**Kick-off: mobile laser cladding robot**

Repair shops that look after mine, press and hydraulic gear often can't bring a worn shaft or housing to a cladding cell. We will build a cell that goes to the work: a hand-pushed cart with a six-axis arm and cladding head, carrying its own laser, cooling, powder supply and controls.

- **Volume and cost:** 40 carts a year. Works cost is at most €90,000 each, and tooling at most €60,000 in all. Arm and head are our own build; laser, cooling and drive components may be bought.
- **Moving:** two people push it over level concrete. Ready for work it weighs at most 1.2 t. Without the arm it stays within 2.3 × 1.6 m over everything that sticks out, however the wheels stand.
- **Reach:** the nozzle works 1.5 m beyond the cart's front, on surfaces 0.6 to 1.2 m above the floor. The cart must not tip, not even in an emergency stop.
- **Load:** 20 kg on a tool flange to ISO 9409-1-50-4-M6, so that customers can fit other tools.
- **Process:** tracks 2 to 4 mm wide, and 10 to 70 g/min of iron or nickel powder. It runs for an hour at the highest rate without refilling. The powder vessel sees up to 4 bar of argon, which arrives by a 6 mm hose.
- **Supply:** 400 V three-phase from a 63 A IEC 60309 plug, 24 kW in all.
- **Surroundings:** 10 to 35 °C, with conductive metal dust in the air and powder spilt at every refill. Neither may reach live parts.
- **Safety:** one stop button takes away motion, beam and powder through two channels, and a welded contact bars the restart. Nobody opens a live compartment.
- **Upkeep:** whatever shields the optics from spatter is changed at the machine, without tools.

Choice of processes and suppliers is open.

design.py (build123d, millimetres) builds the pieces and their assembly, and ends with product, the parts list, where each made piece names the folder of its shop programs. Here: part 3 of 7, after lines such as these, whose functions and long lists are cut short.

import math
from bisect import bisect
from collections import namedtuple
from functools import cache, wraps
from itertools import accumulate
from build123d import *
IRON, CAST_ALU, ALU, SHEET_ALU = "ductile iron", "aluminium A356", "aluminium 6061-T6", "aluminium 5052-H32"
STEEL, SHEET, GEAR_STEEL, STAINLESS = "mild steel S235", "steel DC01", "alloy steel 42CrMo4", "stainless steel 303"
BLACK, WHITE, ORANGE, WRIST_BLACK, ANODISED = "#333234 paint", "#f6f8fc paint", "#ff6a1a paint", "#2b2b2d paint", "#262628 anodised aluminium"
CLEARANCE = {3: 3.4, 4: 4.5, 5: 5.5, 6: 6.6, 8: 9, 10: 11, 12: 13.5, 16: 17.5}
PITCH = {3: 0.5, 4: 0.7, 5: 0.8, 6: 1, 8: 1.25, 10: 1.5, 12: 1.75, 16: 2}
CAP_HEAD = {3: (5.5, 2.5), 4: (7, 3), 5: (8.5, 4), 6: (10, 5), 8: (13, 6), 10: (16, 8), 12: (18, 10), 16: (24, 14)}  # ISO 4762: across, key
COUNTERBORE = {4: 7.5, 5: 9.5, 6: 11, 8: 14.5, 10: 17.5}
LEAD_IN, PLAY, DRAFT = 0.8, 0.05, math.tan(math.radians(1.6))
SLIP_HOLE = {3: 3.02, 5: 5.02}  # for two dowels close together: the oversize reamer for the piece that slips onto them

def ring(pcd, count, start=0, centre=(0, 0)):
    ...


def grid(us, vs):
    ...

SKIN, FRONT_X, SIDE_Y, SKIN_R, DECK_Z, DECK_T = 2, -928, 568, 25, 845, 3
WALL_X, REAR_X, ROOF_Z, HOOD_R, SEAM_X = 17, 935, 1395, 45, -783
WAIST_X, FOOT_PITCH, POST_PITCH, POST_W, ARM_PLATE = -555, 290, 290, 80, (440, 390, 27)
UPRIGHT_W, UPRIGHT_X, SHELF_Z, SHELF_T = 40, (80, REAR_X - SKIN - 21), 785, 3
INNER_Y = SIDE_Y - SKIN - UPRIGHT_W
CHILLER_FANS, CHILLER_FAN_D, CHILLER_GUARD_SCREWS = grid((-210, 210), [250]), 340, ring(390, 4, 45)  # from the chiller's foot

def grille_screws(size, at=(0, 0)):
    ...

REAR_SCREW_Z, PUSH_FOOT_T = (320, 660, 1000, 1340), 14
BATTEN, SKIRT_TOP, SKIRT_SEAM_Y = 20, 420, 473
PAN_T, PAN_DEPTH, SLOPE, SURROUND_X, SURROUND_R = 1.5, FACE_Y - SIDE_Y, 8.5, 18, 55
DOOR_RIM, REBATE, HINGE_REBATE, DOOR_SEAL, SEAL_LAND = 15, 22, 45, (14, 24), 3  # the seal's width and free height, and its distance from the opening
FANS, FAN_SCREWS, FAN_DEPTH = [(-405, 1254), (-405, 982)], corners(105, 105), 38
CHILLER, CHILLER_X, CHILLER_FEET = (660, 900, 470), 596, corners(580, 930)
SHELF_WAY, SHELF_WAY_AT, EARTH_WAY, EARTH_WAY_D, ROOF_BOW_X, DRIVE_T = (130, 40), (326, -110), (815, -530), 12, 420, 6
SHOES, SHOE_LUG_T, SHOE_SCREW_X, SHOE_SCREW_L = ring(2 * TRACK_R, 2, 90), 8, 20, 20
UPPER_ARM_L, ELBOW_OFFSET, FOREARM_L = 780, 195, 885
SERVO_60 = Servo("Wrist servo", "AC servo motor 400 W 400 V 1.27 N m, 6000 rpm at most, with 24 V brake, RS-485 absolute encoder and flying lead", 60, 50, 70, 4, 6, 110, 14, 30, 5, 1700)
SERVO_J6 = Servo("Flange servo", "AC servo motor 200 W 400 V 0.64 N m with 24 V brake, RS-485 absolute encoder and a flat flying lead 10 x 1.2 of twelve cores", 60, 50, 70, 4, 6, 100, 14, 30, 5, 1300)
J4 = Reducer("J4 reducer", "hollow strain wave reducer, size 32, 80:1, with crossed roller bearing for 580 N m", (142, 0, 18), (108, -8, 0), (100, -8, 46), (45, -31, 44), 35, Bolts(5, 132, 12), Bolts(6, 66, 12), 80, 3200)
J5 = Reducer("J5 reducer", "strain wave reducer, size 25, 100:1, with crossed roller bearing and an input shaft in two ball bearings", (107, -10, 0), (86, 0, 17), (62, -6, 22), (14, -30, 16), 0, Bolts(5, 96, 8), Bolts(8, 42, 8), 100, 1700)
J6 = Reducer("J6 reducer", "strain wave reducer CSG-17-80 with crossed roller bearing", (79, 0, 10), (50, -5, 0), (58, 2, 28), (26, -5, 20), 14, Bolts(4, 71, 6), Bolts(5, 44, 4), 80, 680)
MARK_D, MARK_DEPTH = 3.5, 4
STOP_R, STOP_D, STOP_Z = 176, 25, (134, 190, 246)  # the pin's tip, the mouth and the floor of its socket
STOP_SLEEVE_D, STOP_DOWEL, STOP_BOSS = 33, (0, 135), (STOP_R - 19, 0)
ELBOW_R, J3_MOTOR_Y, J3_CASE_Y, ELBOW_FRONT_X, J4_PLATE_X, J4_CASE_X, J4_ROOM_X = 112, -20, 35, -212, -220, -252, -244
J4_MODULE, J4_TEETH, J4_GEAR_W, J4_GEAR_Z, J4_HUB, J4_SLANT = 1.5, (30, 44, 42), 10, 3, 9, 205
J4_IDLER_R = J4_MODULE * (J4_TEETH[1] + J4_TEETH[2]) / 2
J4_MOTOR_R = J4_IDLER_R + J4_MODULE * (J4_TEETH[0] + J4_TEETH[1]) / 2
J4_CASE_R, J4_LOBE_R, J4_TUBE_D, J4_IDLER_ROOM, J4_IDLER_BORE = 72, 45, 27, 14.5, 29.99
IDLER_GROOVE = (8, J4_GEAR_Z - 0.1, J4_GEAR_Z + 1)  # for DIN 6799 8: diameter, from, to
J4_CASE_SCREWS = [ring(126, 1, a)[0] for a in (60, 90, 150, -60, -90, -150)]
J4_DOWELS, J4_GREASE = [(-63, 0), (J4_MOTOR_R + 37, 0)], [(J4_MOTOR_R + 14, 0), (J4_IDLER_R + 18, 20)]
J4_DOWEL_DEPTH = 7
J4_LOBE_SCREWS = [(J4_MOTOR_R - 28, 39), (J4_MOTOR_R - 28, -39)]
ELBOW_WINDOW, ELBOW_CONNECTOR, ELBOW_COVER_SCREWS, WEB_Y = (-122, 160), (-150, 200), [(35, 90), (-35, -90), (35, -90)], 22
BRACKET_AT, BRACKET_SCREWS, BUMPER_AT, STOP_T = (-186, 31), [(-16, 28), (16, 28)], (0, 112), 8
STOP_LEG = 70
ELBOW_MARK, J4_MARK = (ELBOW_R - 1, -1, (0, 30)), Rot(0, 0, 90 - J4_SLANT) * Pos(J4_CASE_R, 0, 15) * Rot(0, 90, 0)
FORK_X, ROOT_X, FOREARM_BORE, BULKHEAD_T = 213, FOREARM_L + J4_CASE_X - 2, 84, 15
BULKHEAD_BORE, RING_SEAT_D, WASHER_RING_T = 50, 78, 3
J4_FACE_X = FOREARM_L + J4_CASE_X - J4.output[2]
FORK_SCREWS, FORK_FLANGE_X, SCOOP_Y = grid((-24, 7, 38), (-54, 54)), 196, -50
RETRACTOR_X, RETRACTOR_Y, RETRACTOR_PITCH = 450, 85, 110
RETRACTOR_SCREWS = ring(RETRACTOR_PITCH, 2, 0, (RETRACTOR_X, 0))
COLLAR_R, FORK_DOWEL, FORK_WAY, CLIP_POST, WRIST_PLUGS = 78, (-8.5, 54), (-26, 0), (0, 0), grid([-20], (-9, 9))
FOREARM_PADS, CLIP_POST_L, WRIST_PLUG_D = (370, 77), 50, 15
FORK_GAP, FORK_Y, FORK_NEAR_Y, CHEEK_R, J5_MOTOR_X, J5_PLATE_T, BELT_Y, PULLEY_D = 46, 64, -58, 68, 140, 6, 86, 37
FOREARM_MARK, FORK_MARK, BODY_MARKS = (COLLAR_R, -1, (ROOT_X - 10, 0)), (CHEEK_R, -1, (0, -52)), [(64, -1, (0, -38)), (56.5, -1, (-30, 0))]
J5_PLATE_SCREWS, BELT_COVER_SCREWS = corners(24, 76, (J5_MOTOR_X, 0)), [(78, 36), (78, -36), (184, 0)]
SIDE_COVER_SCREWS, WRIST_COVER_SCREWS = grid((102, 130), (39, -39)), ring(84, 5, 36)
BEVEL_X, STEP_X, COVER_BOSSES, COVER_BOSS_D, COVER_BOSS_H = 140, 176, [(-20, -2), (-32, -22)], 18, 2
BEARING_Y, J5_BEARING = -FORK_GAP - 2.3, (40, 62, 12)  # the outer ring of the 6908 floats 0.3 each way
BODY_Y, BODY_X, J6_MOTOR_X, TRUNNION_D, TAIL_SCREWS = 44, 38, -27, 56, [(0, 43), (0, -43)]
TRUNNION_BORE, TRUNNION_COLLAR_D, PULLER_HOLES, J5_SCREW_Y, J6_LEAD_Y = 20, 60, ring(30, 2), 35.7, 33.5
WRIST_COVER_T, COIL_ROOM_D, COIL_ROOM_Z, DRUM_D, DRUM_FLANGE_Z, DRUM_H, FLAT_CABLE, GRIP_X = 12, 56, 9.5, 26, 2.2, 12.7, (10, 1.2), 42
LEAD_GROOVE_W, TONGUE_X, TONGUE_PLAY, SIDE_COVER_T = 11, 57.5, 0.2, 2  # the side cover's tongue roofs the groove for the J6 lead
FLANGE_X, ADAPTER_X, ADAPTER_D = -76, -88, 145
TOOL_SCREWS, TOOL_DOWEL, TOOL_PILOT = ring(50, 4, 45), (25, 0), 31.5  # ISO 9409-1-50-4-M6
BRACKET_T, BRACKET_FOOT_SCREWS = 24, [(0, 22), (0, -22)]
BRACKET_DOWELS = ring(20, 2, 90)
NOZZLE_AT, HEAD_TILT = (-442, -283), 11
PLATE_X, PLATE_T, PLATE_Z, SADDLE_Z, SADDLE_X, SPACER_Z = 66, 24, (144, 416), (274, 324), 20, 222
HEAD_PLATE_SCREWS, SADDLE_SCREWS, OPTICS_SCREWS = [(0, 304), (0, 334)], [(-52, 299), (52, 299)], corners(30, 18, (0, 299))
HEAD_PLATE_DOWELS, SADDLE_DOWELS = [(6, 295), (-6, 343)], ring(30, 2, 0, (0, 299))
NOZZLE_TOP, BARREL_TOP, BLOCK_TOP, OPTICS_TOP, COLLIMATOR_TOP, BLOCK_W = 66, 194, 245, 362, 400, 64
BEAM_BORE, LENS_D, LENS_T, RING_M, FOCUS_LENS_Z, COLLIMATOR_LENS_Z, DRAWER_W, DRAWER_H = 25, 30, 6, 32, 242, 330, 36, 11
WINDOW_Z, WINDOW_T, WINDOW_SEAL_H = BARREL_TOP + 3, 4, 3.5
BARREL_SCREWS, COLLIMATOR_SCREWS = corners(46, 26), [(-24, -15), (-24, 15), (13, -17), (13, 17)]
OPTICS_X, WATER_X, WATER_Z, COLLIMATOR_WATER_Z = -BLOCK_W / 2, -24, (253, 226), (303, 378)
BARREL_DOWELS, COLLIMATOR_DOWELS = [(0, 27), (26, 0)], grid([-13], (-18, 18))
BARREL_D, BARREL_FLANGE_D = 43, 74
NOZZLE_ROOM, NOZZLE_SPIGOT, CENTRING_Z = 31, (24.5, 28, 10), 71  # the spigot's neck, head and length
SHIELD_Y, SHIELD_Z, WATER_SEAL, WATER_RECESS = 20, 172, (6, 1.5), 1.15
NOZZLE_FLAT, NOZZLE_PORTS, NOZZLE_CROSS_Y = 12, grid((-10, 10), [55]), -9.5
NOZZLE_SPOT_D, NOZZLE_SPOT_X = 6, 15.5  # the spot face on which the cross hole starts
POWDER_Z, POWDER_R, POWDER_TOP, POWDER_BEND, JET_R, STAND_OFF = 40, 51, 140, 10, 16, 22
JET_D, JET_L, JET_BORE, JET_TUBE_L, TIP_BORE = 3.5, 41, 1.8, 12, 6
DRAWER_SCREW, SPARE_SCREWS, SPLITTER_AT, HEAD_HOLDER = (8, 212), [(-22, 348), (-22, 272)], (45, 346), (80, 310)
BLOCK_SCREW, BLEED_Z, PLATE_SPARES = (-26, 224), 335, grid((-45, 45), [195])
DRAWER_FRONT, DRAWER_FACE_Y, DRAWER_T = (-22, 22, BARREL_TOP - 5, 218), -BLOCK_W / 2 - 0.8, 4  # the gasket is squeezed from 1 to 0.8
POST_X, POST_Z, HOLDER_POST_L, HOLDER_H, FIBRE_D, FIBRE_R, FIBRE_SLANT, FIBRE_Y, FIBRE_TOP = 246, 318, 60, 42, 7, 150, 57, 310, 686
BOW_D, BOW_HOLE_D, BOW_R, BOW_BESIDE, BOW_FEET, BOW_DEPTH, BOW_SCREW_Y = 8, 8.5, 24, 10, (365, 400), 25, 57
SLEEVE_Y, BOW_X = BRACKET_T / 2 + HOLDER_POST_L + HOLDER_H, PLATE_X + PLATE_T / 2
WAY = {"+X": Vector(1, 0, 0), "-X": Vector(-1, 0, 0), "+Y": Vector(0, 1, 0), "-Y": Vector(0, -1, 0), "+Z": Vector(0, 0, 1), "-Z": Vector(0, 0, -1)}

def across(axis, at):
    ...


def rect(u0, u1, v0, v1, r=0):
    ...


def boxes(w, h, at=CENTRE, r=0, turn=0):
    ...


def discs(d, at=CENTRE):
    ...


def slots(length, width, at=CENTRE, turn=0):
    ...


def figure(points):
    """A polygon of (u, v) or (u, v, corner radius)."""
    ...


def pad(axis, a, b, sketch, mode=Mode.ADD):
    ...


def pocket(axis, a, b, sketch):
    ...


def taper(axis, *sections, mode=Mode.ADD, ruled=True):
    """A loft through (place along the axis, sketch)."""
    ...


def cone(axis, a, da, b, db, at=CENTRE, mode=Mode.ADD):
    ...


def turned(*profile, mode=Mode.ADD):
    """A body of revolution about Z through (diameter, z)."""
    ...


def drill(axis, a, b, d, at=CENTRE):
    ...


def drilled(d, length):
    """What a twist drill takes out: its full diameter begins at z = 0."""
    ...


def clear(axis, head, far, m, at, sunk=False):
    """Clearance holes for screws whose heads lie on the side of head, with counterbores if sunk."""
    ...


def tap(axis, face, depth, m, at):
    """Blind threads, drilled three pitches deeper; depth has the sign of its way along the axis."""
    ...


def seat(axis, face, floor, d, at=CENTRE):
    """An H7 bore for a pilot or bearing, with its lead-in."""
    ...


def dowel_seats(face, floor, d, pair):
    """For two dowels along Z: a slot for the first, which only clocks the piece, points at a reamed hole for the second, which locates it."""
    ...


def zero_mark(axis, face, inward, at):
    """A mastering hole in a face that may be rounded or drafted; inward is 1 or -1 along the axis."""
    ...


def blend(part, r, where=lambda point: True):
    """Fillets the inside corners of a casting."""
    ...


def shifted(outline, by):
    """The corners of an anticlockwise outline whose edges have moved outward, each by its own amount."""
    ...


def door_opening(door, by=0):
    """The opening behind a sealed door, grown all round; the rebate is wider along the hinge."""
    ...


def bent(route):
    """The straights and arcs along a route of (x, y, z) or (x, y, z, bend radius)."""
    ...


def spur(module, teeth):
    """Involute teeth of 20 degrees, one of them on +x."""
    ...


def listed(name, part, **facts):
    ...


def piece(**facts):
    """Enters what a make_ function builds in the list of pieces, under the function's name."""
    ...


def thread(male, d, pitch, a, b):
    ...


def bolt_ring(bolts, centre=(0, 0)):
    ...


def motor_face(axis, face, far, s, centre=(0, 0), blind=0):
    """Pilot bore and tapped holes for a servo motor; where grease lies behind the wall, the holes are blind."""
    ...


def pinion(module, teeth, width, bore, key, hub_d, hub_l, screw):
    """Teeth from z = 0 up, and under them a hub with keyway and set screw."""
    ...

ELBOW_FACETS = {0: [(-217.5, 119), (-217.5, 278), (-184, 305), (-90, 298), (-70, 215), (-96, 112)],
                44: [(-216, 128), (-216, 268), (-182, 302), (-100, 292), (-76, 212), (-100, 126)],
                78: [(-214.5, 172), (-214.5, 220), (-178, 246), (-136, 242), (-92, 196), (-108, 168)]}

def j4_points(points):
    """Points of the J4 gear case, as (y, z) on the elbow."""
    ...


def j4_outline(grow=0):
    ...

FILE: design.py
@piece(material=ALU, finish=ORANGE)
def make_j4_gear_case():
    top, ceiling = J4_PLATE_X - J4_CASE_X, J4_PLATE_X - J4_ROOM_X
    with BuildPart() as p:
        pad("Z", 0, top, j4_outline())
        pocket("Z", 0, J4_IDLER_ROOM, discs(J4_MODULE * (J4_TEETH[1] + 6), [(J4_IDLER_R, 0)]))
        pocket("Z", 0, ceiling, discs(J4_MODULE * (J4_TEETH[0] + 6), [(J4_MOTOR_R, 0)]))
        seat("Z", top, 0, J4.pilot[0])
        tap("Z", top, -13.5, J4.bolts.m, bolt_ring(J4.bolts))
        clear("Z", top, 0, 6, J4_CASE_SCREWS, sunk=True)
        tap("Z", 0, 14, 5, J4_LOBE_SCREWS)
        drill("Z", J4_IDLER_ROOM, top, 10, [(J4_IDLER_R, 0)])
        dowel_seats(0, J4_DOWEL_DEPTH, 5, J4_DOWELS)  # the round hole lies beside the pinion, and sets its mesh
        drill("Z", J4_IDLER_ROOM, top, 8, J4_GREASE)
        with Locations(J4_MARK):
            Cylinder(MARK_D / 2, 2 * MARK_DEPTH, mode=Mode.SUBTRACT)
    return p.part


@piece(material=GEAR_STEEL, finish="steel")
def make_j4_pinion():  # it passes the pilot bore, so the motor comes off alone
    with BuildPart() as p:
        pinion(J4_MODULE, J4_TEETH[0], J4_GEAR_W, SERVO_60.shaft, SERVO_60.key, 28, J4_HUB, 4)
    return p.part


@piece(material=GEAR_STEEL, finish="steel")
def make_j4_gear():
    with BuildPart() as p:
        pinion(J4_MODULE, J4_TEETH[2], J4_GEAR_W, J4.input[0], 6, 58, J4_HUB, 4)
    return p.part


@piece(material=GEAR_STEEL, finish="steel")
def make_j4_idler():
    with BuildPart() as p:
        pad("Z", 0, J4_GEAR_W, spur(J4_MODULE, J4_TEETH[1]))
        drill("Z", 0, J4_GEAR_W, 26)
        seat("Z", J4_GEAR_W, 1, J4_IDLER_BORE)  # bearing 6200, N6
    return p.part


@piece(material="steel C45", finish="steel")
def make_idler_pin():  # the bearing's inner ring stands still, and slides on up to the shoulder
    top, shoulder, slide, (groove, low, high) = J4_PLATE_X - J4_CASE_X, J4_GEAR_Z + J4_GEAR_W, 9.99, IDLER_GROOVE
    with BuildPart() as p:
        turned((0, 1), (9, 1), (slide, 1.5), (slide, low), (groove, low), (groove, high), (slide, high), (slide, shoulder), (14, shoulder), (14, J4_IDLER_ROOM), (10.03, J4_IDLER_ROOM), (10.03, top - 1), (9, top - 0.5), (0, top - 0.5))
    return p.part


@piece(material=STEEL, finish=BLACK)
def make_bumper_bracket():
    t, y = STOP_T, BUMPER_AT[1]
    with BuildPart() as p:
        pad("X", -36, 36, figure([(WEB_Y, STOP_LEG), (WEB_Y, 0, 2.5 * t), (y + 26, 0), (y + 26, t), (WEB_Y + t, t, 1.5 * t), (WEB_Y + t, STOP_LEG)]))
        pocket("Z", 0, t, figure([(36, y - 52), (36, y + 26), (21, y + 26), (21, y - 28)]))  # cut back, so that the upper arm meets the bumper first, 2 degrees past the range
        clear("Y", WEB_Y + t, WEB_Y, 8, BRACKET_SCREWS)
        drill("Z", 0, t, 8, [BUMPER_AT])
    return p.part


@piece(material=STEEL, finish=BLACK)
def make_bumper_rib():
    t, y = STOP_T, BUMPER_AT[1]
    leg = WEB_Y + t
    with BuildPart() as p:
        pad("X", -t / 2, t / 2, figure([(leg, 2.5 * t + 2), (leg + 1.5 * t + 2, t), (y + 14, t), (y + 14, 2 * t), (leg + t, STOP_LEG), (leg, STOP_LEG)]))
    return p.part


NACELLE = [(-257, -131, 204), (-229, -206, 158), (-218, -235, 94), (-105, -200, 88), (-134, -148, 185), (-82, -159, 118), (-276, -130, 139), (-171, -172, 18), (-128, -190, 30),
           (-257, -110, 92), (-257, -60, 105), (-257, -60, 200), (-85, -100, 170), (-74, -165, 32)] + [(x, J3_MOTOR_Y, z) for x, z in ((-215, 215), (-150, 238), (-100, 195), (-64, 110), (-60, 30), (-130, 30), (-215, 90))]


def nacelle(inset):
    """The faceted part of the elbow cover, over the J4 motor and its gears; it stays open toward the housing."""
    with BuildPart() as p:
        ConvexPolyhedron(NACELLE)
        for face in p.faces().sort_by(Axis.Y)[:-1] if inset else []:
            split(bisect_by=Plane(face).offset(-inset), keep=Keep.BOTTOM)
    return p.part


def bulb(inset):
    """The round part of the elbow cover, over the J3 motor: rows of (y, x from, x to, half height, corner radius)."""
    rows = [(J3_MOTOR_Y + inset, -106, 100, 70, 52), (-80, -112, 106, 72, 54), (-140, -116, 108, 72, 56), (-195, -112, 94, 68, 54), (-232 + inset, -94, 66, 54, 44), (-250 + inset, -62, 30, 28, 22)]
    with BuildPart() as p:
        taper("Y", *[(y, rect(x0 + inset, x1 - inset, inset - z, z - inset, r - inset)) for y, x0, x1, z, r in rows], ruled=False)
    return p.part


@cache
def elbow_cover():
    wall, gap = 3, 1.5
    with BuildPart() as p:
        add([nacelle(0), bulb(0)])
        pad("Y", J3_MOTOR_Y - 5, J3_MOTOR_Y, slots(44, 20, [(x, z - math.copysign(12, z)) for x, z in ELBOW_COVER_SCREWS], 90))
        add(nacelle(wall), mode=Mode.SUBTRACT)
        add(bulb(wall), mode=Mode.SUBTRACT)
        taper("Y", *[(-y - gap, figure(shifted(rim[::-1], gap))) for y, rim in ELBOW_FACETS.items()], mode=Mode.SUBTRACT)
        pocket("X", J4_CASE_X - gap, ELBOW_FRONT_X + gap, Pos(0, ELBOW_OFFSET) * Rot(0, 0, J4_SLANT) * j4_outline(gap))
        drill("X", -300, J4_CASE_X, 2 * COLLAR_R + 6, [(0, ELBOW_OFFSET)])
        (y, z), = j4_points([(J4_MOTOR_R, 0)])
        pocket("X", J4_CASE_X - gap, ELBOW_FRONT_X + gap, rect(y, 0, z - J4_LOBE_R - gap - 0.5, 280))
        clear("Y", J3_MOTOR_Y - 5, J3_MOTOR_Y, 5, ELBOW_COVER_SCREWS)
    return p.part


@piece(material="PA12", finish=ORANGE)
def make_elbow_cover():  # printed in two parts and bonded
    with BuildPart() as p:
        add(elbow_cover())
        add(nacelle(0), mode=Mode.SUBTRACT)
    return p.part


@piece(material="PA12", finish=ORANGE)
def make_roll_cover():
    with BuildPart() as p:
        add(elbow_cover())
        add(nacelle(0), mode=Mode.INTERSECT)
    return p.part


# ---------------------------------------------------------------- Forearm
def oval(x, half, near, far, power):
    """The forearm's outline across X: half as high, from y = near to y = far; power 2 is an ellipse, 7 nearly square. Both halves lean in from y = 0 by the draft."""
    edges = []
    for wide in (near, far):
        lean, turns = DRAFT * abs(wide), [k * math.pi / 400 for k in range(401)]
        rise = [abs(math.sin(t)) ** (2 / power) if 0 < k < 400 else 0 for k, t in enumerate(turns)]
        fine = [Vector(x, wide * r, (half - lean * r) * math.copysign(abs(math.cos(t)) ** (2 / power), math.cos(t))) for t, r in zip(turns, rise)]
        run = [0, *accumulate((b - a).length for a, b in zip(fine, fine[1:]))]
        spots = [(bisect(run, s := run[-1] * k / 12) - 1, s) for k in range(1, 12)]
        points = [fine[0], *(fine[i] + (fine[i + 1] - fine[i]) * ((s - run[i]) / (run[i + 1] - run[i])) for i, s in spots), fine[-1]]
        ways = [Vector(0, way * wide, -lean).normalized() * (run[-1] / 12) for way in (1, -1)]
        edges.append(Edge.make_spline(points, ways, parameters=list(range(13)), scale=False))
    return Wire(edges)


FOREARM_ROWS = [(205, 65, -50, 64, 7), (250, 66, -62, 67, 4.2), (300, 69, -73, 72, 2.8), (350, 73, -77, 75, 2.4), (400, 75, -78, 76, 2.25), (450, 76, -78, 77, 2.2),
                (500, 76, -78, 77, 2.2), (545, 76, -77, 76, 2.15), (590, 70, -70, 70, 2.05), (630, 68, -68, 68, 2)]
FOREARM_WALL, SCOOP_X = 8, 314


def scoop(grow=0):
    return figure([(150, -90), (SCOOP_X - 40 + grow, -90), (SCOOP_X + 10 + grow, 0, 110), (SCOOP_X - 40 + grow, 90), (150, 90)])


@cache
def forearm_casting():
    """The outside as it leaves the sand: parted on y = 0, with 4 to 6 mm of stock at each end."""
    with BuildPart() as p:
        add(Solid.make_loft([oval(*row) for row in FOREARM_ROWS]))
        revolve(figure([(ROOT_X - 35, 0), (ROOT_X - 33, 64), (ROOT_X - 28, COLLAR_R, 3), (ROOT_X + 6, COLLAR_R), (ROOT_X + 6, 0)]), Axis.X)  # collar
        taper("Y", (-50, rect(562, 616, -21, 21, 4)), (-86, rect(574, 610, -13, 13, 4)))  # raised pad on the near side
        cone("Y", 60, 30, RETRACTOR_Y, 26, RETRACTOR_SCREWS)
        blend(p.part, 4)
        for side in (-1, 1):  # low pads above and below
            taper("Z", (side * (FOREARM_PADS[1] - 9), boxes(100, 54, [(FOREARM_PADS[0], 0)], 8)), (side * FOREARM_PADS[1], boxes(64, 22, [(FOREARM_PADS[0], 0)], 6)))
        taper("Y", (SCOOP_Y, scoop()), (-100, scoop(4)), mode=Mode.SUBTRACT)
        pad("Z", -100, 100, figure([(FORK_X - 6, 0), (FORK_X - 3, -100), (ROOT_X + 3, -100), (ROOT_X + 6, 0), (ROOT_X + 3, 100), (FORK_X - 3, 100)]), Mode.INTERSECT)
    return p.part


@cache
def forearm_core():
    """The room, the bell over the J4 reducer, and a print at each end. The scoop's floor runs on under its lip, and the bulkhead has 3 mm of stock."""
    w, bulkhead, throat, bore = FOREARM_WALL, J4_FACE_X - BULKHEAD_T - 3, FOREARM_BORE / 2 - 2, BULKHEAD_BORE / 2 - 3
    with BuildPart() as p:
        add(Solid.make_loft([oval(x, half - w, near + w, far - w, power) for x, half, near, far, power in FOREARM_ROWS]))
        pad("X", FORK_X + 22, bulkhead, boxes(200, 200), Mode.INTERSECT)
        pocket("Z", -100, 100, figure([(200, SCOOP_Y + 7), (SCOOP_X + 14, SCOOP_Y + 7), (SCOOP_X + 14, SCOOP_Y), (SCOOP_X - 34, SCOOP_Y), (SCOOP_X - 34, -100), (200, -100)]))
        revolve(figure([(FORK_X - 50, 0), (FORK_X - 50, throat), (FORK_X + 26, throat), (FORK_X + 26, 0)]), Axis.X)
        revolve(figure([(bulkhead - 5, 0), (bulkhead - 5, bore), (J4_FACE_X + 7, bore), (J4_FACE_X + 7, 52, 4), (ROOT_X - 19, 52), (ROOT_X - 19, 69, 4), (ROOT_X + 50, 69), (ROOT_X + 50, 0)]), Axis.X)
    return p.part


@piece(material=CAST_ALU, finish=ORANGE)
def make_forearm():
    with BuildPart() as p:
        add(forearm_casting())
        add(forearm_core(), mode=Mode.SUBTRACT)
        pad("X", FORK_X, ROOT_X, boxes(240, 240), Mode.INTERSECT)
        drill("X", ROOT_X, ROOT_X - 22, J4.flange[0] + 2)
        drill("X", ROOT_X, J4_FACE_X + 4, J4.output[0] + 10)
        seat("X", J4_FACE_X + 4, J4_FACE_X, J4.output[0])
        drill("X", J4_FACE_X, J4_FACE_X - BULKHEAD_T, BULKHEAD_BORE)
        drill("X", J4_FACE_X - BULKHEAD_T, J4_FACE_X - BULKHEAD_T - 4, RING_SEAT_D)  # seat of the washer ring
        clear("X", J4_FACE_X - BULKHEAD_T, J4_FACE_X, J4.taps.m, bolt_ring(J4.taps))
        seat("X", FORK_X, FORK_X + 8, FOREARM_BORE)
        tap("X", FORK_X, 16, 6, FORK_SCREWS)
        drill("X", FORK_X, FORK_X + 11, 6, [FORK_DOWEL])
        zero_mark("Z", *FOREARM_MARK)
        tap("Y", RETRACTOR_Y, -10, 6, RETRACTOR_SCREWS)
    return p.part


@piece(material="steel C45", finish="blackened steel")
def make_washer_ring():  # one washer for the twelve screws on the J4 reducer: 15 kN each press with 85 MPa on the forearm's machined seat
    with BuildPart() as p:
        pad("Z", 0, WASHER_RING_T, discs(RING_SEAT_D - 1) - discs(BULKHEAD_BORE + 2))
        clear("Z", WASHER_RING_T, 0, J4.taps.m, bolt_ring(J4.taps))
    return p.part


# ---------------------------------------------------------------- Wrist
@piece(material=ALU, finish=WRIST_BLACK)
def make_wrist_fork():
    neck, step, top, bearing_y = 47, 57, 64, -FORK_GAP - 2
    side = [(20, neck), (132, neck), (172, step), (FORK_FLANGE_X, step), (FORK_FLANGE_X, top), (FORK_X, top)]
    with BuildPart() as p:
        with BuildSketch(across("Y", FORK_Y)) as s:
            Circle(CHEEK_R)
            add(figure(side + [(x, -z) for x, z in side[::-1]]))
            fillet(s.vertices().filter_by_position(Axis.X, 40, 60), 11)
        extrude(amount=FORK_Y - FORK_NEAR_Y)
        pad("Y", -FORK_Y, FORK_NEAR_Y, discs(2 * CHEEK_R - 2))
        pocket("Z", -70, 70, figure([(BEVEL_X, FORK_NEAR_Y), (STEP_X, SCOOP_Y), (FORK_X, SCOOP_Y), (FORK_X, -FORK_Y), (BEVEL_X, -FORK_Y)]))
        pocket("Z", -CHEEK_R, CHEEK_R, rect(-100, 92, -FORK_GAP, FORK_GAP, 11))
        for z in (-1, 1):  # room for the flange screws
            pocket("Z", z * neck, z * top, rect(100, FORK_FLANGE_X, -36, 50, 5.5))
        pad("X", FORK_X, FORK_X + 5, discs(FOREARM_BORE - PLAY))
        pocket("Y", -FORK_Y, FORK_Y, boxes(67, 63, [(J5_MOTOR_X, 0)], 10.5))
        drill("X", J5_MOTOR_X, FORK_X + 5, 24, [FORK_WAY])  # passes a plug beside a cable
        pocket("Y", -FORK_Y, -50, slots(88, LEAD_GROOVE_W, [(80, 0)]))  # groove for the J6 cable
        pocket("Y", -FORK_Y, -61, slots(30, 11, [(36, 0)]))
        drill("X", FORK_FLANGE_X, FORK_X, 6, [FORK_DOWEL])
        tap("X", FORK_X + 5, -12, 5, [CLIP_POST])
        zero_mark("Z", *FORK_MARK)
        clear("X", FORK_FLANGE_X, FORK_X, 6, FORK_SCREWS)
        seat("Y", FORK_Y, FORK_GAP, J5.pilot[0])
        drill("Y", FORK_Y, FORK_GAP, J5.bolts.m, bolt_ring(J5.bolts))
        seat("Y", -FORK_Y, bearing_y, J5_BEARING[1])  # bearing 6908
        drill("Y", bearing_y, -FORK_GAP, TRUNNION_COLLAR_D + 0.5)
        drill("Y", -FORK_Y, -FORK_GAP, 5, WRIST_COVER_SCREWS)
        tap("Y", FORK_Y, -12, 4, J5_PLATE_SCREWS + BELT_COVER_SCREWS)
        tap("Y", FORK_NEAR_Y, 10, 4, SIDE_COVER_SCREWS)
    return p.part


@piece(material=STEEL, finish="zinc steel")
def make_j5_motor_plate():  # its slots let the belt be tensioned
    motor = (J5_MOTOR_X, 0)
    with BuildPart() as p:
        pad("Y", 0, J5_PLATE_T, boxes(66, 88, [motor], 6))
        motor_face("Y", 0, J5_PLATE_T, SERVO_60, motor)
        pocket("Y", 0, J5_PLATE_T, slots(8, CLEARANCE[4], J5_PLATE_SCREWS))
    return p.part


@piece(material="PA12", finish=WRIST_BLACK)
def make_belt_cover():
    wall, high = 2.5, 36
    with BuildPart() as p:
        pad("Y", 0, high, discs(116) + rect(0, 192, -47, 47, 10))
        fillet(p.edges().group_by(Axis.Y)[-1], 4)
        pocket("Y", 0, high - wall, discs(116 - 2 * wall) + rect(0, 192 - wall, wall - 47, 47 - wall, 8))
        pad("Y", 0, high - 1, discs(13, BELT_COVER_SCREWS))
        clear("Y", high, 0, 4, BELT_COVER_SCREWS, sunk=True)
    return p.part


@piece(material=SHEET_ALU, finish=WRIST_BLACK)
def make_wrist_side_cover():  # its end is bent down onto the fork's bevel, past the motor's pocket; its tongue reaches under the round cover
    tongue = LEAD_GROOVE_W / 2 - TONGUE_PLAY
    t, leg, fall = SIDE_COVER_T, 36, math.atan2(SCOOP_Y - FORK_NEAR_Y, STEP_X - BEVEL_X)
    x, y = BEVEL_X + leg * math.cos(fall), leg * math.sin(fall)
    with BuildPart() as p:
        pad("Z", -60, 60, figure([(56, 0), (BEVEL_X, 0, t), (x, y), (x + t * math.sin(fall), y - t * math.cos(fall)), (BEVEL_X + t * math.tan(fall / 2), -t, 2 * t), (56, -t)]))
        pad("Y", -t, y, figure([(56, -46), (BEVEL_X + 4, -46), (STEP_X, -55), (STEP_X, 55), (BEVEL_X + 4, 46), (56, 46)]) - (discs(2 * CHEEK_R + 1) - rect(TONGUE_X, BEVEL_X, -tongue, tongue)), Mode.INTERSECT)
        clear("Y", -t, 0, 4, SIDE_COVER_SCREWS)
    return p.part


@piece(material=ALU, finish=WRIST_BLACK)
def make_wrist_cover():
    t, d, spigot = WRIST_COVER_T, 2 * CHEEK_R - 8, J5_BEARING[1]
    with BuildPart() as p:
        turned((0, t), (d - 8, t), (d, t - 4), (d, 0), (spigot - PLAY, 0), (spigot - PLAY, -2.9), (spigot - 1, -3.4), (COIL_ROOM_D, -3.4), (COIL_ROOM_D, COIL_ROOM_Z), (0, COIL_ROOM_Z))  # the J6 lead's coil lies in it
        pad("Z", t, t + COVER_BOSS_H, discs(COVER_BOSS_D, COVER_BOSSES))
        pocket("Z", -4, COIL_ROOM_Z, slots(48, 11, [(33, 0)]))  # way for the lead and its grip
        clear("Z", t, 0, 5, WRIST_COVER_SCREWS, sunk=True)
    return p.part


@piece(material="steel C45", finish="steel")
def make_trunnion():  # pressed in until its collar seats on the wrist body
    plug, collar, face, (d, _, width) = -7, FORK_GAP - BODY_Y, -BEARING_Y - BODY_Y, J5_BEARING
    with BuildPart() as p:
        turned((TRUNNION_BORE, plug), (TRUNNION_D - 1, plug), (TRUNNION_D + 0.08, plug + 1), (TRUNNION_D + 0.08, 0), (TRUNNION_COLLAR_D, 0), (TRUNNION_COLLAR_D, collar), (d + 5, collar), (d + 5, face),
               (d + 0.01, face), (d + 0.01, face + width - 0.5), (d - 1, face + width), (TRUNNION_BORE, face + width))
        tap("Z", face + width, -10, 5, PULLER_HOLES)  # for a puller
    return p.part


@piece(material="acetal (POM)", finish="white plastic")
def make_cable_drum():  # lines the trunnion's bore; the J6 motor's flat lead leaves by the slot and winds on the hub like a clock spring
    bore, fit, end, flange_d, under = TRUNNION_BORE - 4, TRUNNION_BORE + 0.08, BEARING_Y + BODY_Y - J5_BEARING[2] - 7, COIL_ROOM_D - 2, DRUM_FLANGE_Z - 1.5
    with BuildPart() as p:
        turned((bore + 2, end), (fit - 1, end), (fit, end + 0.5), (fit, 0), (24, 0), (24, under), (flange_d, under), (flange_d, DRUM_FLANGE_Z), (DRUM_D, DRUM_FLANGE_Z), (DRUM_D, DRUM_H), (bore, DRUM_H), (bore, end + 1))
        pocket("Z", DRUM_FLANGE_Z, DRUM_H, rect(0, DRUM_D, -2.5, 2.5))
    return p.part


@piece(material=ALU, finish=WRIST_BLACK)
def make_wrist_body():
    room, face = SERVO_J6.size + 3, FORK_Y - J5.output[2]
    with BuildPart() as p:
        pad("Y", -BODY_Y, BODY_Y, discs(128) & rect(-BODY_X, BODY_X, -70, 70))
        pocket("X", J6_MOTOR_X, BODY_X, boxes(room, room, r=10.5))
        pocket("X", 0, BODY_X, slots(24, 11, [(7 - BODY_Y + 12, 0)]))  # way for the motor's cable
        motor_face("X", -BODY_X, J6_MOTOR_X, SERVO_J6)
        tap("X", -BODY_X, 7, J6.bolts.m, bolt_ring(J6.bolts))
        seat("Y", BODY_Y, face, J5.output[0])
        drill("Y", room / 2, face, CLEARANCE[J5.taps.m], bolt_ring(J5.taps))
        drill("Y", room / 2 - 4, J5_SCREW_Y, 13.5, bolt_ring(J5.taps))  # low heads; the eight screws hold 370 N m by friction
        seat("Y", -BODY_Y, 4 - room / 2, TRUNNION_D)
        for mark in BODY_MARKS:
            zero_mark("Z", *mark)
        tap("X", BODY_X, -10, 4, TAIL_SCREWS)
    return p.part


@piece(material="PA12", finish=WRIST_BLACK)
def make_tail_cap():
    room, end = SERVO_J6.size + 3, J6_MOTOR_X + SERVO_J6.length + 4
    with BuildPart() as p:
        taper("X", (BODY_X, boxes(83, room + 7, r=12)), (end, boxes(80, room + 1, r=22)))
        pad("X", BODY_X, BODY_X + 4, boxes(30, 98, r=8))
        taper("X", (BODY_X, boxes(78, room + 2, r=10)), (end - 2.5, boxes(75, room - 4, r=19)), mode=Mode.SUBTRACT)
        clear("X", BODY_X + 4, BODY_X, 4, TAIL_SCREWS)
    return p.part


FLANGE_CLOCK, FLANGE_MARK = 22.5, (-31.5, 1, (0, 4))


@piece(material="steel C45", finish="blackened steel")
def make_tool_flange():  # ISO 9409-1-50-4-M6
    t = -FLANGE_X - BODY_X - J6.output[2]
    with BuildPart() as p:
        turned((0, 0), (J6.output[0], 0), (J6.output[0], -1.5), (J6.output[0] + 1, -2), (63, -2), (63, t - 0.5), (62, t), (TOOL_PILOT + 1, t), (TOOL_PILOT, t - 0.5), (TOOL_PILOT, t - 5), (0, t - 5))
        clear("Z", t, 0, J6.taps.m, ring(J6.taps.pcd, J6.taps.count, FLANGE_CLOCK), sunk=True)
        drill("Z", t, -2, 6, TOOL_SCREWS)
        drill("Z", t, t - 7, 6, [TOOL_DOWEL])
        zero_mark("Y", *FLANGE_MARK)
    return p.part


# ---------------------------------------------------------------- Cladding head
HEAD = Pos(NOZZLE_AT[0], 0, NOZZLE_AT[1]) * Rot(0, HEAD_TILT, 0)


@piece(material=ALU, finish=ANODISED)
def make_adapter():
    t = FLANGE_X - ADAPTER_X
    with BuildPart() as p:
        turned((0, -4), (TOOL_PILOT - 1, -4), (TOOL_PILOT - PLAY, -3.5), (TOOL_PILOT - PLAY, 0), (ADAPTER_D - 2, 0), (ADAPTER_D, 1), (ADAPTER_D, t - 1), (ADAPTER_D - 2, t), (0, t))
        clear("Z", t, 0, 6, TOOL_SCREWS, sunk=True)
        clear("Z", 0, t, 6, BRACKET_FOOT_SCREWS, sunk=True)
        drill("Z", 0, t, 6, [TOOL_DOWEL])
        drill("Z", t, t - 7, SLIP_HOLE[5], BRACKET_DOWELS)
        drill("Z", 0, t, 6.6, [c for a in (-20, 0, 20) for c in ring(104, 2, 90 + a)])  # for other brackets
    return p.part

@piece(material=ALU, finish=ANODISED)
def make_head_bracket():
    back = PLATE_X + PLATE_T
    high, low = ((HEAD * Pos(back, 0, z)).position for z in (350, 288))
    with BuildPart() as p:
        pad("Y", -BRACKET_T / 2, BRACKET_T / 2, figure([(ADAPTER_X, 31), (-195, 17, 60), (high.X, high.Z), (low.X, low.Z), (-205, -34, 60), (ADAPTER_X, -31)]))
        tap("X", ADAPTER_X, -16, 6, BRACKET_FOOT_SCREWS)
        drill("X", ADAPTER_X, ADAPTER_X - 8, 5, BRACKET_DOWELS)
        with Locations(*[HEAD * Pos(back, y, z) * Rot(0, 90, 0) for y, z in HEAD_PLATE_DOWELS]):
            Cylinder(2.5, 8, align=(Align.CENTER, Align.CENTER, Align.MIN), mode=Mode.SUBTRACT)
        for y, z in HEAD_PLATE_SCREWS:
            with Locations(HEAD * Pos(back, y, z) * Rot(0, 90, 0)):
                Cylinder(4, 16, align=(Align.CENTER, Align.CENTER, Align.MIN), mode=Mode.SUBTRACT)
                Cylinder(3.4, 20, align=(Align.CENTER, Align.CENTER, Align.MIN), mode=Mode.SUBTRACT)
        post = (HEAD * Pos(POST_X, 0, POST_Z)).position
        tap("Y", BRACKET_T / 2, -14, 8, [(post.X, post.Z)])
    return p.part


@piece(material=ALU, finish="#4a4a4c paint")
def make_head_plate():
    back = PLATE_X + PLATE_T
    with BuildPart() as p:
        pad("X", PLATE_X, back, rect(-70, 70, *PLATE_Z, 3))
        pocket("X", PLATE_X, PLATE_X + 4, rect(-71, 71, *SADDLE_Z))
        drill("X", PLATE_X, back, CLEARANCE[8], HEAD_PLATE_SCREWS)
        drill("X", PLATE_X, PLATE_X + 12.5, COUNTERBORE[8], HEAD_PLATE_SCREWS)
        drill("X", PLATE_X + 4, back, 6, SADDLE_SCREWS)
        drill("X", back, back - 7, SLIP_HOLE[5], HEAD_PLATE_DOWELS)
        clear("X", back, PLATE_X, 6, [(0, SPACER_Z)], sunk=True)
        clear("X", PLATE_X, back, 6, [SPLITTER_AT, (-SPLITTER_AT[0], SPLITTER_AT[1]), *PLATE_SPARES])
        tap("Y", 70, -9, 6, [HEAD_HOLDER])
        add([Pos(BOW_X, 70 - BOW_DEPTH, z) * Rot(-90, 0, 0) * drilled(BOW_HOLE_D, BOW_DEPTH) for z in BOW_FEET], mode=Mode.SUBTRACT)
        drill("X", PLATE_X, BOW_X, 4, grid([BOW_SCREW_Y], BOW_FEET))
    return p.part


def fibre_route():
    """From inside the sleeve to the connector."""
    x, z = BOW_X + BOW_BESIDE, POST_Z
    knee = z + (FIBRE_Y - SLEEVE_Y) / math.tan(math.radians(FIBRE_SLANT))
    return [(POST_X, SLEEVE_Y, z), (x, SLEEVE_Y, z, FIBRE_R), (x, FIBRE_Y, knee, FIBRE_R), (x, FIBRE_Y, FIBRE_TOP, FIBRE_R), (0, 0, FIBRE_TOP, FIBRE_R), (0, 0, COLLIMATOR_TOP + 30)]


def bow_route():
    """From one hole in the head plate's edge, along the fibre, and back to the other."""
    (low, high), foot = BOW_FEET, 70 - BOW_DEPTH
    joining = SLEEVE_Y + (low - POST_Z) * math.tan(math.radians(FIBRE_SLANT))
    beside = [(x - BOW_BESIDE, *rest) for x, *rest in fibre_route()[2:5]]
    return [(BOW_X, foot, low), (BOW_X, joining, low, BOW_R), *beside, (-BOW_BESIDE, 0, COLLIMATOR_TOP + 90, BOW_R), (BOW_X, 150, high, BOW_R), (BOW_X, foot, high)]


@piece(material="stainless steel 304", finish="stainless steel")
def make_fibre_bow():  # holds the fibre at its least radius, and takes its weight off the connector
    route = bow_route()
    with BuildPart() as p:
        with BuildSketch(Plane(route[0], z_dir=WAY["+Y"])):
            Circle(BOW_D / 2)
        sweep(path=Wire(bent(route)))
    return p.part


@piece(material=ALU, finish=ANODISED)
def make_saddle():
    foot, floor, (z0, z1) = PLATE_X - 6, PLATE_X + 4, SADDLE_Z
    with BuildPart() as p:
        pad("X", foot, floor, rect(-70, 70, z0 + PLAY, z1 - PLAY))
        pad("X", SADDLE_X, foot, rect(-22, 22, z0 + 8, z1 - 8))
        clear("X", foot, floor, 6, SADDLE_SCREWS, sunk=True)
        clear("X", floor, SADDLE_X, 4, OPTICS_SCREWS)
        drill("X", floor, SADDLE_X + 30, COUNTERBORE[4], OPTICS_SCREWS)
        drill("X", SADDLE_X, SADDLE_X + 6, SLIP_HOLE[3], SADDLE_DOWELS)
    return p.part


@piece(material=ALU, finish=ANODISED)
def make_head_spacer():
    length = PLATE_X - BLOCK_W / 2
    with BuildPart() as p:
        turned((CLEARANCE[6], 0), (21, 0), (22, 0.5), (22, length - 0.5), (21, length), (CLEARANCE[6], length))
    return p.part


def water_port(z):
    """An M5 port from the optics' front face into the upright water way."""
    drill("X", OPTICS_X, WATER_X, 4.2, [(0, z)])
    drill("X", OPTICS_X, OPTICS_X + 5, 5, [(0, z)])


def lens_cell(mouth, face, way):
    """A lens seat behind an M32 x 1 thread for its retaining ring; face is the lens's side toward the mouth."""
    drill("Z", mouth, face + way * LENS_T, LENS_D + 0.1)
    drill("Z", mouth, face + way * 3, RING_M - 1)
    drill("Z", mouth, face + way * 1, RING_M)


@piece(material=ALU, finish=ANODISED)
def make_optics_body():
    half, ceiling = BLOCK_W / 2, BARREL_TOP + DRAWER_H
    with BuildPart() as p:
        pad("Z", BARREL_TOP, BLOCK_TOP, boxes(BLOCK_W, BLOCK_W))
        pad("Y", -22, 22, figure([(OPTICS_X, BARREL_TOP), (half, BARREL_TOP), (half, BLOCK_TOP), (SADDLE_X, BLOCK_TOP, 5.5), (SADDLE_X, OPTICS_TOP), (OPTICS_X, OPTICS_TOP)]))
        drill("Z", BARREL_TOP, OPTICS_TOP, BEAM_BORE)
        pocket("Z", BARREL_TOP, ceiling, rect(-DRAWER_W / 2, DRAWER_W / 2, -50, 22, 5.5))
        lens_cell(ceiling, FOCUS_LENS_Z, 1)
        lens_cell(OPTICS_TOP, COLLIMATOR_LENS_Z + LENS_T, -1)
        tap("Z", BARREL_TOP, 10, 4, BARREL_SCREWS)
        tap("Z", OPTICS_TOP, -10, 4, COLLIMATOR_SCREWS)
        add(Pos(WATER_X, 0, WATER_Z[0]) * Rot(180, 0, 0) * drilled(5, WATER_Z[0] - BARREL_TOP), mode=Mode.SUBTRACT)  # cooling water for the focusing lens
        drill("Z", BARREL_TOP, BARREL_TOP + 8, 6, [(WATER_X, 0)])
        add(Pos(WATER_X, 0, WATER_Z[0]) * Rot(90, 0, 0) * drilled(4.2, 22), mode=Mode.SUBTRACT)
        drill("Y", -22, -16, 5, [(WATER_X, WATER_Z[0])])
        add(Pos(WATER_X, 0, COLLIMATOR_WATER_Z[0] - 3) * drilled(5.5, OPTICS_TOP - COLLIMATOR_WATER_Z[0] + 3), mode=Mode.SUBTRACT)  # and for the collimating lens
        water_port(WATER_Z[1])
        water_port(COLLIMATOR_WATER_Z[0])
        water_port(BLEED_Z)
        tap("X", SADDLE_X, -12, 4, OPTICS_SCREWS)
        drill("X", SADDLE_X, SADDLE_X - 5, 3, SADDLE_DOWELS)
        drill("Z", BARREL_TOP, BARREL_TOP + 5, 3, BARREL_DOWELS)
        drill("Z", OPTICS_TOP, OPTICS_TOP - 5, 3, COLLIMATOR_DOWELS)
        tap("X", half, -10, 6, [(0, SPACER_Z)])
        tap("Y", -half, 9, 4, [DRAWER_SCREW, BLOCK_SCREW])
        tap("Y", -22, 8, 4, SPARE_SCREWS)
    return p.part


@piece(material=ALU, finish=ANODISED)
def make_collimator_block():
    with BuildPart() as p:
        pad("Z", OPTICS_TOP, COLLIMATOR_TOP, rect(OPTICS_X, 25, -25, 25, 3))
        drill("Z", OPTICS_TOP, COLLIMATOR_TOP, BEAM_BORE)
        drill("Z", COLLIMATOR_TOP, COLLIMATOR_TOP - 13, 29)
        drill("Z", COLLIMATOR_TOP, COLLIMATOR_TOP - 10, 30)  # M30 x 1 for the QBH receiver
        clear("Z", COLLIMATOR_TOP, OPTICS_TOP, 4, COLLIMATOR_SCREWS, sunk=True)
        drill("Z", OPTICS_TOP, OPTICS_TOP + 6, SLIP_HOLE[3], COLLIMATOR_DOWELS)
        add(Pos(WATER_X, 0, COLLIMATOR_WATER_Z[1] + 3) * Rot(180, 0, 0) * drilled(5, COLLIMATOR_WATER_Z[1] + 3 - OPTICS_TOP), mode=Mode.SUBTRACT)  # cooling water
        drill("Z", OPTICS_TOP, OPTICS_TOP + WATER_RECESS, WATER_SEAL[0] + 2 * WATER_SEAL[1], [(WATER_X, 0)])
        water_port(COLLIMATOR_WATER_Z[1])
    return p.part


@piece(material=ALU, finish=ANODISED)
def make_window_drawer():  # the seal under the window presses it up against the slot's ceiling; its nose stops at the slot's end, and its front squeezes the gasket
    face, low, top, w = DRAWER_FACE_Y, BARREL_TOP + 0.2, BARREL_TOP + DRAWER_H, DRAWER_W / 2 - 0.2
    with BuildPart() as p:
        pad("Z", low, top, figure([(-w, face), (w, face), (w, 22, 6), (-w, 22, 6)]))
        pad("Y", face - DRAWER_T, face, rect(*DRAWER_FRONT))
        drill("Z", low, top, BEAM_BORE)
        drill("Z", low, WINDOW_Z + WINDOW_T, LENS_D + 0.1)
        clear("Y", face - DRAWER_T, face, 4, [DRAWER_SCREW])
    return p.part


@piece(material="silicone", finish="black rubber")
def make_drawer_gasket():  # keeps the room's dust out of the slot and off the focusing lens
    with BuildPart() as p:
        pad("Y", 0, 1, rect(*DRAWER_FRONT, 1) - rect(-DRAWER_W / 2, DRAWER_W / 2, BARREL_TOP, BARREL_TOP + DRAWER_H + 0.1))
        clear("Y", 0, 1, 4, [DRAWER_SCREW])
    return p.part


@piece(material=ALU, finish="aluminium")
def make_barrel():  # two more lie in the box, 12.5 shorter and 12.5 longer, for tracks of 2 and 4; the shorter one's gas port sits 45 degrees round, clear of the powder hose
    z0, z1, d, room = NOZZLE_TOP, BARREL_TOP, BARREL_D, NOZZLE_TOP + NOZZLE_SPIGOT[2] + 3
    with BuildPart() as p:
        turned((NOZZLE_ROOM, z0), (d - 2, z0), (d, z0 + 1), (d, z1 - 8), (BARREL_FLANGE_D, z1 - 8), (BARREL_FLANGE_D, z1), (BEAM_BORE + 1, z1), (BEAM_BORE, z1 - 0.5), (BEAM_BORE, room), (NOZZLE_ROOM, room))
        pad("Z", z0, z1, boxes(BLOCK_W, BLOCK_W), Mode.INTERSECT)
        clear("Z", z1 - 8, z1, 4, BARREL_SCREWS)
        drill("Z", z1 - 8, z1, SLIP_HOLE[3], BARREL_DOWELS)
        with Locations(Pos(0, 0, CENTRING_Z) * Rot(0, 0, 45) * Rot(0, 90, 0), Pos(0, 0, CENTRING_Z) * Rot(0, 0, -45) * Rot(0, 90, 0)):  # four M4 screws shift the nozzle 1.5 each way, to centre it on the beam
            Cylinder(2, d + 2, mode=Mode.SUBTRACT)
        drill("Y", SHIELD_Y, d / 2, 14, [(0, SHIELD_Z)])  # shield gas enters under the window and leaves with the beam
        drill("Y", 0, SHIELD_Y, 5, [(0, SHIELD_Z)])
    return p.part


# The 0.6 mm fibre is imaged 2.5 times, 3 under the tip: the beam is 3 across at the top of the tip's 6 mm bore, and 3 on the work.
JET_ANGLE = math.degrees(math.atan(JET_R / (POWDER_Z + STAND_OFF)))
JET_START = STAND_OFF / math.cos(math.radians(JET_ANGLE))


def jet(depth):
    """The place that deep in a powder jet, with z looking at the work."""
    return Pos(0, 0, -STAND_OFF) * Rot(0, JET_ANGLE, 0) * Pos(0, 0, JET_START + depth) * Rot(180, 0, 0)


@piece(material="copper", finish="copper")
def make_nozzle():
    neck, head, length = NOZZLE_SPIGOT
    top = NOZZLE_TOP + length + 2
    with BuildPart() as p:
        turned((TIP_BORE, 0), (16, 0), (40, 30), (40, NOZZLE_TOP), (neck, NOZZLE_TOP), (head, top - 2), (head, top - 1), (head - 2, top), (12, top), (12, 40), (9, 40), (9, 16), (TIP_BORE, 16))  # the centring screws bear on the spigot's cone and draw it up
        for turn in range(0, 360, 90):  # four powder jets that meet under the tip
            add(Rot(0, 0, turn) * Pos(JET_R - 3, 0, POWDER_Z) * Rot(0, 90, 0) * drilled(5.1, 10), mode=Mode.SUBTRACT)
            add(Rot(0, 0, turn) * jet(JET_L) * drilled(JET_D, JET_L + 2), mode=Mode.SUBTRACT)
        (x, z), _ = NOZZLE_PORTS  # a U of cooling water round the beam
        pocket("Y", NOZZLE_FLAT, 20, rect(-20, 20, z - 8, z + 8))
        add([Pos(u, NOZZLE_CROSS_Y, z) * Rot(-90, 0, 0) * drilled(4.2, 30) for u in (x, -x)] + [Pos(x, NOZZLE_CROSS_Y, z) * Rot(0, 90, 0) * drilled(4, 35)], mode=Mode.SUBTRACT)
        drill("Y", NOZZLE_FLAT, NOZZLE_FLAT - 6, 5, NOZZLE_PORTS)
        drill("X", NOZZLE_SPOT_X, 20, NOZZLE_SPOT_D, [(NOZZLE_CROSS_Y, z)])
    return p.part


@piece(material="copper", finish="copper")
def make_water_plug():  # shuts the nozzle's cross hole
    with BuildPart() as p:
        pad("Z", -5, 0, discs(3.9))
    return p.part


@piece(material="copper", finish="copper")
def make_jet_tube():  # narrows its jet to 10 m/s at 6 l/min of carrier gas
    with BuildPart() as p:
        pad("Z", 0, JET_TUBE_L, discs(JET_D - 0.1) - discs(JET_BORE))
    return p.part


POWDER_START = JET_R + 1


@piece(material="copper", finish="copper")
def make_powder_tube():
    with BuildPart() as p:
        with BuildLine(Plane.XZ) as path:
            FilletPolyline((POWDER_START, POWDER_Z), (POWDER_R, POWDER_Z), (POWDER_R, POWDER_TOP), radius=POWDER_BEND)
        with BuildSketch(Plane((POWDER_START, 0, POWDER_Z), z_dir=(1, 0, 0))):
            Circle(2.5)
            Circle(1.5, mode=Mode.SUBTRACT)
        sweep(path=path.line)
    return p.part


# ---------------------------------------------------------------- Bought parts
def hexagon(across_flats):
    with BuildSketch() as s:
        RegularPolygon(across_flats / 2, 6, major_radius=False)
    return s.sketch


@cache
def cap_screw(m, length, bright=False):
    d, key = CAP_HEAD[m]
    with BuildPart() as p:
        turned((0, -length), (m - 0.8, -length), (m, 0.4 - length), (m, 0), (d, 0), (d, 0.9 * m), (d - 0.2 * m, m), (0, m))
        pocket("Z", 0.45 * m, m, hexagon(key))
    return listed(f"{'Bright screw' if bright else 'Screw'} M{m}x{length}", p.part, bought=f"ISO4762 M{m}x{length}", finish="zinc steel" if bright else "blackened steel")


@cache
def button_screw(m, length, bright=False):
    d, high = {4: (7.6, 2.2), 5: (9.5, 2.75), 6: (10.5, 3.3), 8: (14, 4.4)}[m]
    with BuildPart() as p:
        turned((0, -length), (m - 0.8, -length), (m, 0.4 - length), (m, 0), (d, 0), (d, 0.4), (0.85 * d, 0.55 * high), (0.42 * d, high), (0, high))
        pocket("Z", 0.4 * high, high, hexagon(0.6 * m))
    return listed(f"Button screw M{m}x{length}", p.part, bought=f"ISO7380 M{m}x{length}", finish="zinc steel" if bright else "blackened steel")


@piece(bought="low head cap screw DIN 7984 M8 x 16, class 10.9", material="steel", finish="blackened steel", grams=9, threads=[thread(True, 8, 1.25, (0, 0, 0), (0, 0, -16))])
def make_low_screw():
    with BuildPart() as p:
        turned((0, -16), (7, -16), (8, -15.5), (8, 0), (13, 0), (13, 4.5), (12, 5), (0, 5))
        pocket("Z", 1.2, 5, hexagon(5))
    return p.part


@piece(bought="shoulder screw 4 x 20 with M3 thread", material="stainless steel", finish="stainless steel", grams=3, threads=[thread(True, 3, 0.5, (0, 0, 0), (0, 0, -7))])
def make_shoulder_screw():  # its shoulder seats on z = 0
    head = SHOE_SCREW_L
    with BuildPart() as p:
        turned((0, -7), (2.4, -7), (3, -6.7), (3, 0), (4, 0), (4, head), (7, head), (7, head + 3), (0, head + 3))
        pocket("Z", head + 1.2, head + 3, hexagon(2))
    return p.part


@cache
def set_screw(m, length):
    with BuildPart() as p:
        turned((0, -length), (m - 1.2, -length), (m, 0.6 - length), (m, 0), (0, 0))
    return listed(f"Set screw M{m}x{length}", p.part, bought=f"ISO4026 M{m}x{length}")


@cache
def screw_plug(m):
    with BuildPart() as p:
        turned((0, -6), (m - 1.2, -6), (m, -5.4), (m, 0), (0, 0))
        pocket("Z", -3, 0, hexagon(m / 2))
    return listed(f"Plug M{m}", p.part, bought=f"sealing plug M{m} with hexagon socket, coated with thread sealant", material="stainless steel", finish="stainless steel", threads=[thread(True, m, PITCH[m], (0, 0, 0), (0, 0, -6))])


@cache
def nut(m):
    flats, metal, high = {4: (7, 3.2, 5), 5: (8, 4.7, 6.2), 6: (10, 5.2, 7)}[m]
    with BuildPart() as p:
        pad("Z", 0, metal, hexagon(flats))
        cone("Z", metal, 0.94 * flats, high, 0.8 * flats)
        drill("Z", 0, high, m)
    return listed(f"Nut M{m}", p.part, bought=f"ISO10511 M{m}")


@cache
def washer(m):
    bore, outside, thick = {6: (6.4, 12, 1.6), 10: (10.5, 20, 2), 12: (13, 24, 2.5)}[m]
    with BuildPart() as p:
        pad("Z", 0, thick, discs(outside) - discs(bore))
    return listed(f"Washer M{m}", p.part, bought=f"ISO7089 M{m}")


@cache
def o_ring(bore, cord):
    with BuildPart() as p:
        Torus((bore + cord) / 2, cord / 2)
    return listed(f"O-ring {bore}x{cord}", p.part, bought=f"ORING {bore}x{cord}", material="rubber FKM")


@cache
def shaft_seal(shaft, bore, width, kind="rotary shaft seal"):
    """Its back lies on z = 0, and its lip is drawn as it is before the shaft spreads it."""
    with BuildPart() as p:
        turned((shaft + 1, 0), (bore + 0.1, 0), (bore + 0.1, width), (bore - 2, width), (bore - 2, 1), (shaft + 2.4, 1), (shaft + 2.4, width - 0.5), (shaft + 0.6, width - 0.5), (shaft - 0.4, width - 1.5))
    return listed(f"Shaft seal {shaft}", p.part, bought=f"{kind} {shaft} x {bore} x {width}", material="rubber FKM", finish="#5a3a28 rubber")


@piece(bought="urethane sleeve 33 x 25, 52 long, 90 Shore A", material="TPU", finish="black rubber", grams=23)
def make_stop_sleeve():
    with BuildPart() as p:
        pad("Z", 0, 52, discs(STOP_SLEEVE_D) - discs(STOP_D - 0.4))
    return p.part


@piece(bought="ring lug M5 with toothed washer, for 2.5 mm2", material="copper", finish="zinc steel", grams=2)
def make_earth_lug():
    with BuildPart() as p:
        pad("Z", 0, 1.5, discs(10) - discs(5.3))
        pad("Z", 0, 12, rect(4.6, 7, -2, 2))
    return p.part


@piece(bought="self-adhesive foam strip 20 x 10", material="foam", finish="black rubber", grams=60)
def make_chiller_seal():  # squeezed to 7, so that no hot air gets back to the chiller's inlets
    w, h = CHILLER[1] - 12, CHILLER[2] - 2
    with BuildPart() as p:
        pad("X", -10, 0, boxes(w, h) - boxes(w - 40, h - 40))
    return p.part


@piece(bought="self-adhesive foam tape 20 x 1.5", material="foam", finish="black rubber", grams=12)
def make_panel_seal():  # squeezed to 1 between the rear panel and the frame round the switchgear's bay
    y, low, high = INNER_Y + UPRIGHT_W / 2, SHELF_Z - UPRIGHT_W / 2, ROOF_Z - SKIN - UPRIGHT_W / 2
    with BuildPart() as p:
        pad("X", -1.5, 0, rect(-y - 10, y + 10, low - 10, high + 10) - rect(10 - y, y - 10, low + 10, high - 10))
        drill("X", -1.5, 0, 14, grid((-y, y), REAR_SCREW_Z))
    return p.part


@piece(bought="self-adhesive foam strip 10 x 5", material="foam", finish="black rubber", grams=10)
def make_deck_seal():  # squeezed to 3 between the arm plate's edge and the deck
    length, width, _ = ARM_PLATE
    with BuildPart() as p:
        pad("Z", -10, 0, boxes(length + 10, width + 10, r=15) - boxes(length, width, r=10))
    return p.part


def door_seal(name, door):
    """Stuck inside a door and drawn at its free height of 24: the shut door squeezes it to 20.5 on the rebate. Its hollow is not drawn"""
    width, high = DOOR_SEAL
    with BuildPart() as p:
        pad("Y", PAN_T, PAN_T + high, door_opening(door, SEAL_LAND + width) - door_opening(door, SEAL_LAND))
    return listed(name, p.part, bought=f"self-adhesive hollow door seal {width} x {high}, 20 N a metre when shut", material="rubber EPDM", finish="black rubber", grams=200)


@piece(bought="wire fan guard 350 mm, 1.6 wires at 8 pitch", material="steel", finish="zinc steel", grams=330)
def make_chiller_guard():  # its wires are drawn square
    with BuildPart() as p:
        for turn in (45, 135):
            pad("Z", 0, 3, boxes(math.dist(*CHILLER_GUARD_SCREWS[::2]), 3, turn=turn))
        pad("Z", 0, 3, discs(14, CHILLER_GUARD_SCREWS))
        pad("Z", 3, 4.6, discs(25))
        for d in range(40, CHILLER_FAN_D + 21, 16):
            pad("Z", 3, 4.6, discs(d + 1.6) - discs(d - 1.6))
        clear("Z", 3, 0, 6, CHILLER_GUARD_SCREWS)
    return p.part


@cache
def filter_grille(name, size, grams):
    """A louvred frame and its mat."""
    w, h = size
    with BuildPart() as frame:
        pad("Z", 0, BATTEN, boxes(w + 40, h + 40, r=5) - boxes(w, h))
        pad("Z", BATTEN - 2, BATTEN, boxes(w, 4, grid([0], range(40 - h // 2, h // 2, 40))))
        clear("Z", BATTEN, 0, 6, grille_screws(size))
    with BuildPart() as mat:
        pad("Z", BATTEN - 12, BATTEN - 2, boxes(w, h))
    bought = f"filter grille {w + 40} x {h + 40} with washable mat"
    return [listed(f"{name} grille", frame.part, bought=bought, material="aluminium", finish=WHITE, grams=grams[0]), listed(f"{name} mat", mat.part, bought=bought, material="foam", finish="grey plastic", grams=grams[1])]


FAN_FILTER = "fan filter 120 mm with G3 mat"


@piece(bought=FAN_FILTER, material="PA6", finish="black plastic", grams=35)
def make_filter_frame():
    with BuildPart() as p:
        pad("Z", 0, 2, boxes(120, 120, r=6))
        pad("Z", 2, 10, discs(120))
        drill("Z", 0, 10, 114)
        pad("Z", 8, 10, boxes(116, 3) + boxes(3, 116) + (discs(62) - discs(56)))
        clear("Z", 2, 0, 4, FAN_SCREWS)
    return p.part


@piece(bought=FAN_FILTER, material="foam", finish="grey plastic", grams=3)
def make_filter_mat():
    with BuildPart() as p:
        pad("Z", 0, 8, discs(114))
    return p.part


@piece(bought="CLINCH M6")
def make_clinch_nut():
    with BuildPart() as p:
        turned((6, -0.9), (8.7, -0.9), (8.7, 0), (11, 0), (11, 4), (6, 4))
    return p.part


@piece(bought="blind rivet nut M6, flat head, for a 9 mm hole", material="steel", finish="zinc steel", grams=4, set=True, threads=[thread(False, 6, 1, (0, 0, -5), (0, 0, -12))])
def make_rivet_nut():  # as set behind a 3 mm wall
    with BuildPart() as p:
        turned((6.2, 1), (13, 1), (13, 0), (9, 0), (9, -3), (11.5, -3), (11.5, -4.5), (9, -5), (9, -12), (6, -12), (6, -5), (6.2, -5))
    return p.part


@piece(bought="earthing weld stud M6 with ring lug, toothed washer and nut", material="steel", finish="zinc steel", grams=9)
def make_earth_stud():
    with BuildPart() as p:
        turned((0, 0), (12, 0), (12, 4), (6, 4), (6, 12), (0, 12))
        pad("Z", 4, 9, hexagon(10))
    return p.part


@piece(bought="blanking plug M20 x 1.5", material="PA6", finish="black plastic", grams=4, threads=[thread(True, 20, 1.5, (0, 0, 0), (0, 0, -8))])
def make_blanking_plug():
    with BuildPart() as p:
        turned((0, -8), (20, -8), (20, 0), (24, 0), (23, 2), (0, 2))
    return p.part


@piece(bought="sealing grommet for a 12 mm hole and a 4 mm lead", material="rubber EPDM", finish="black rubber", grams=1)
def make_shelf_grommet():
    d = EARTH_WAY_D - PLAY
    with BuildPart() as p:
        turned((4, -SHELF_T - 2), (d, -SHELF_T - 2), (d, 0), (16, 0), (16, 1.5), (4, 1.5))
    return p.part
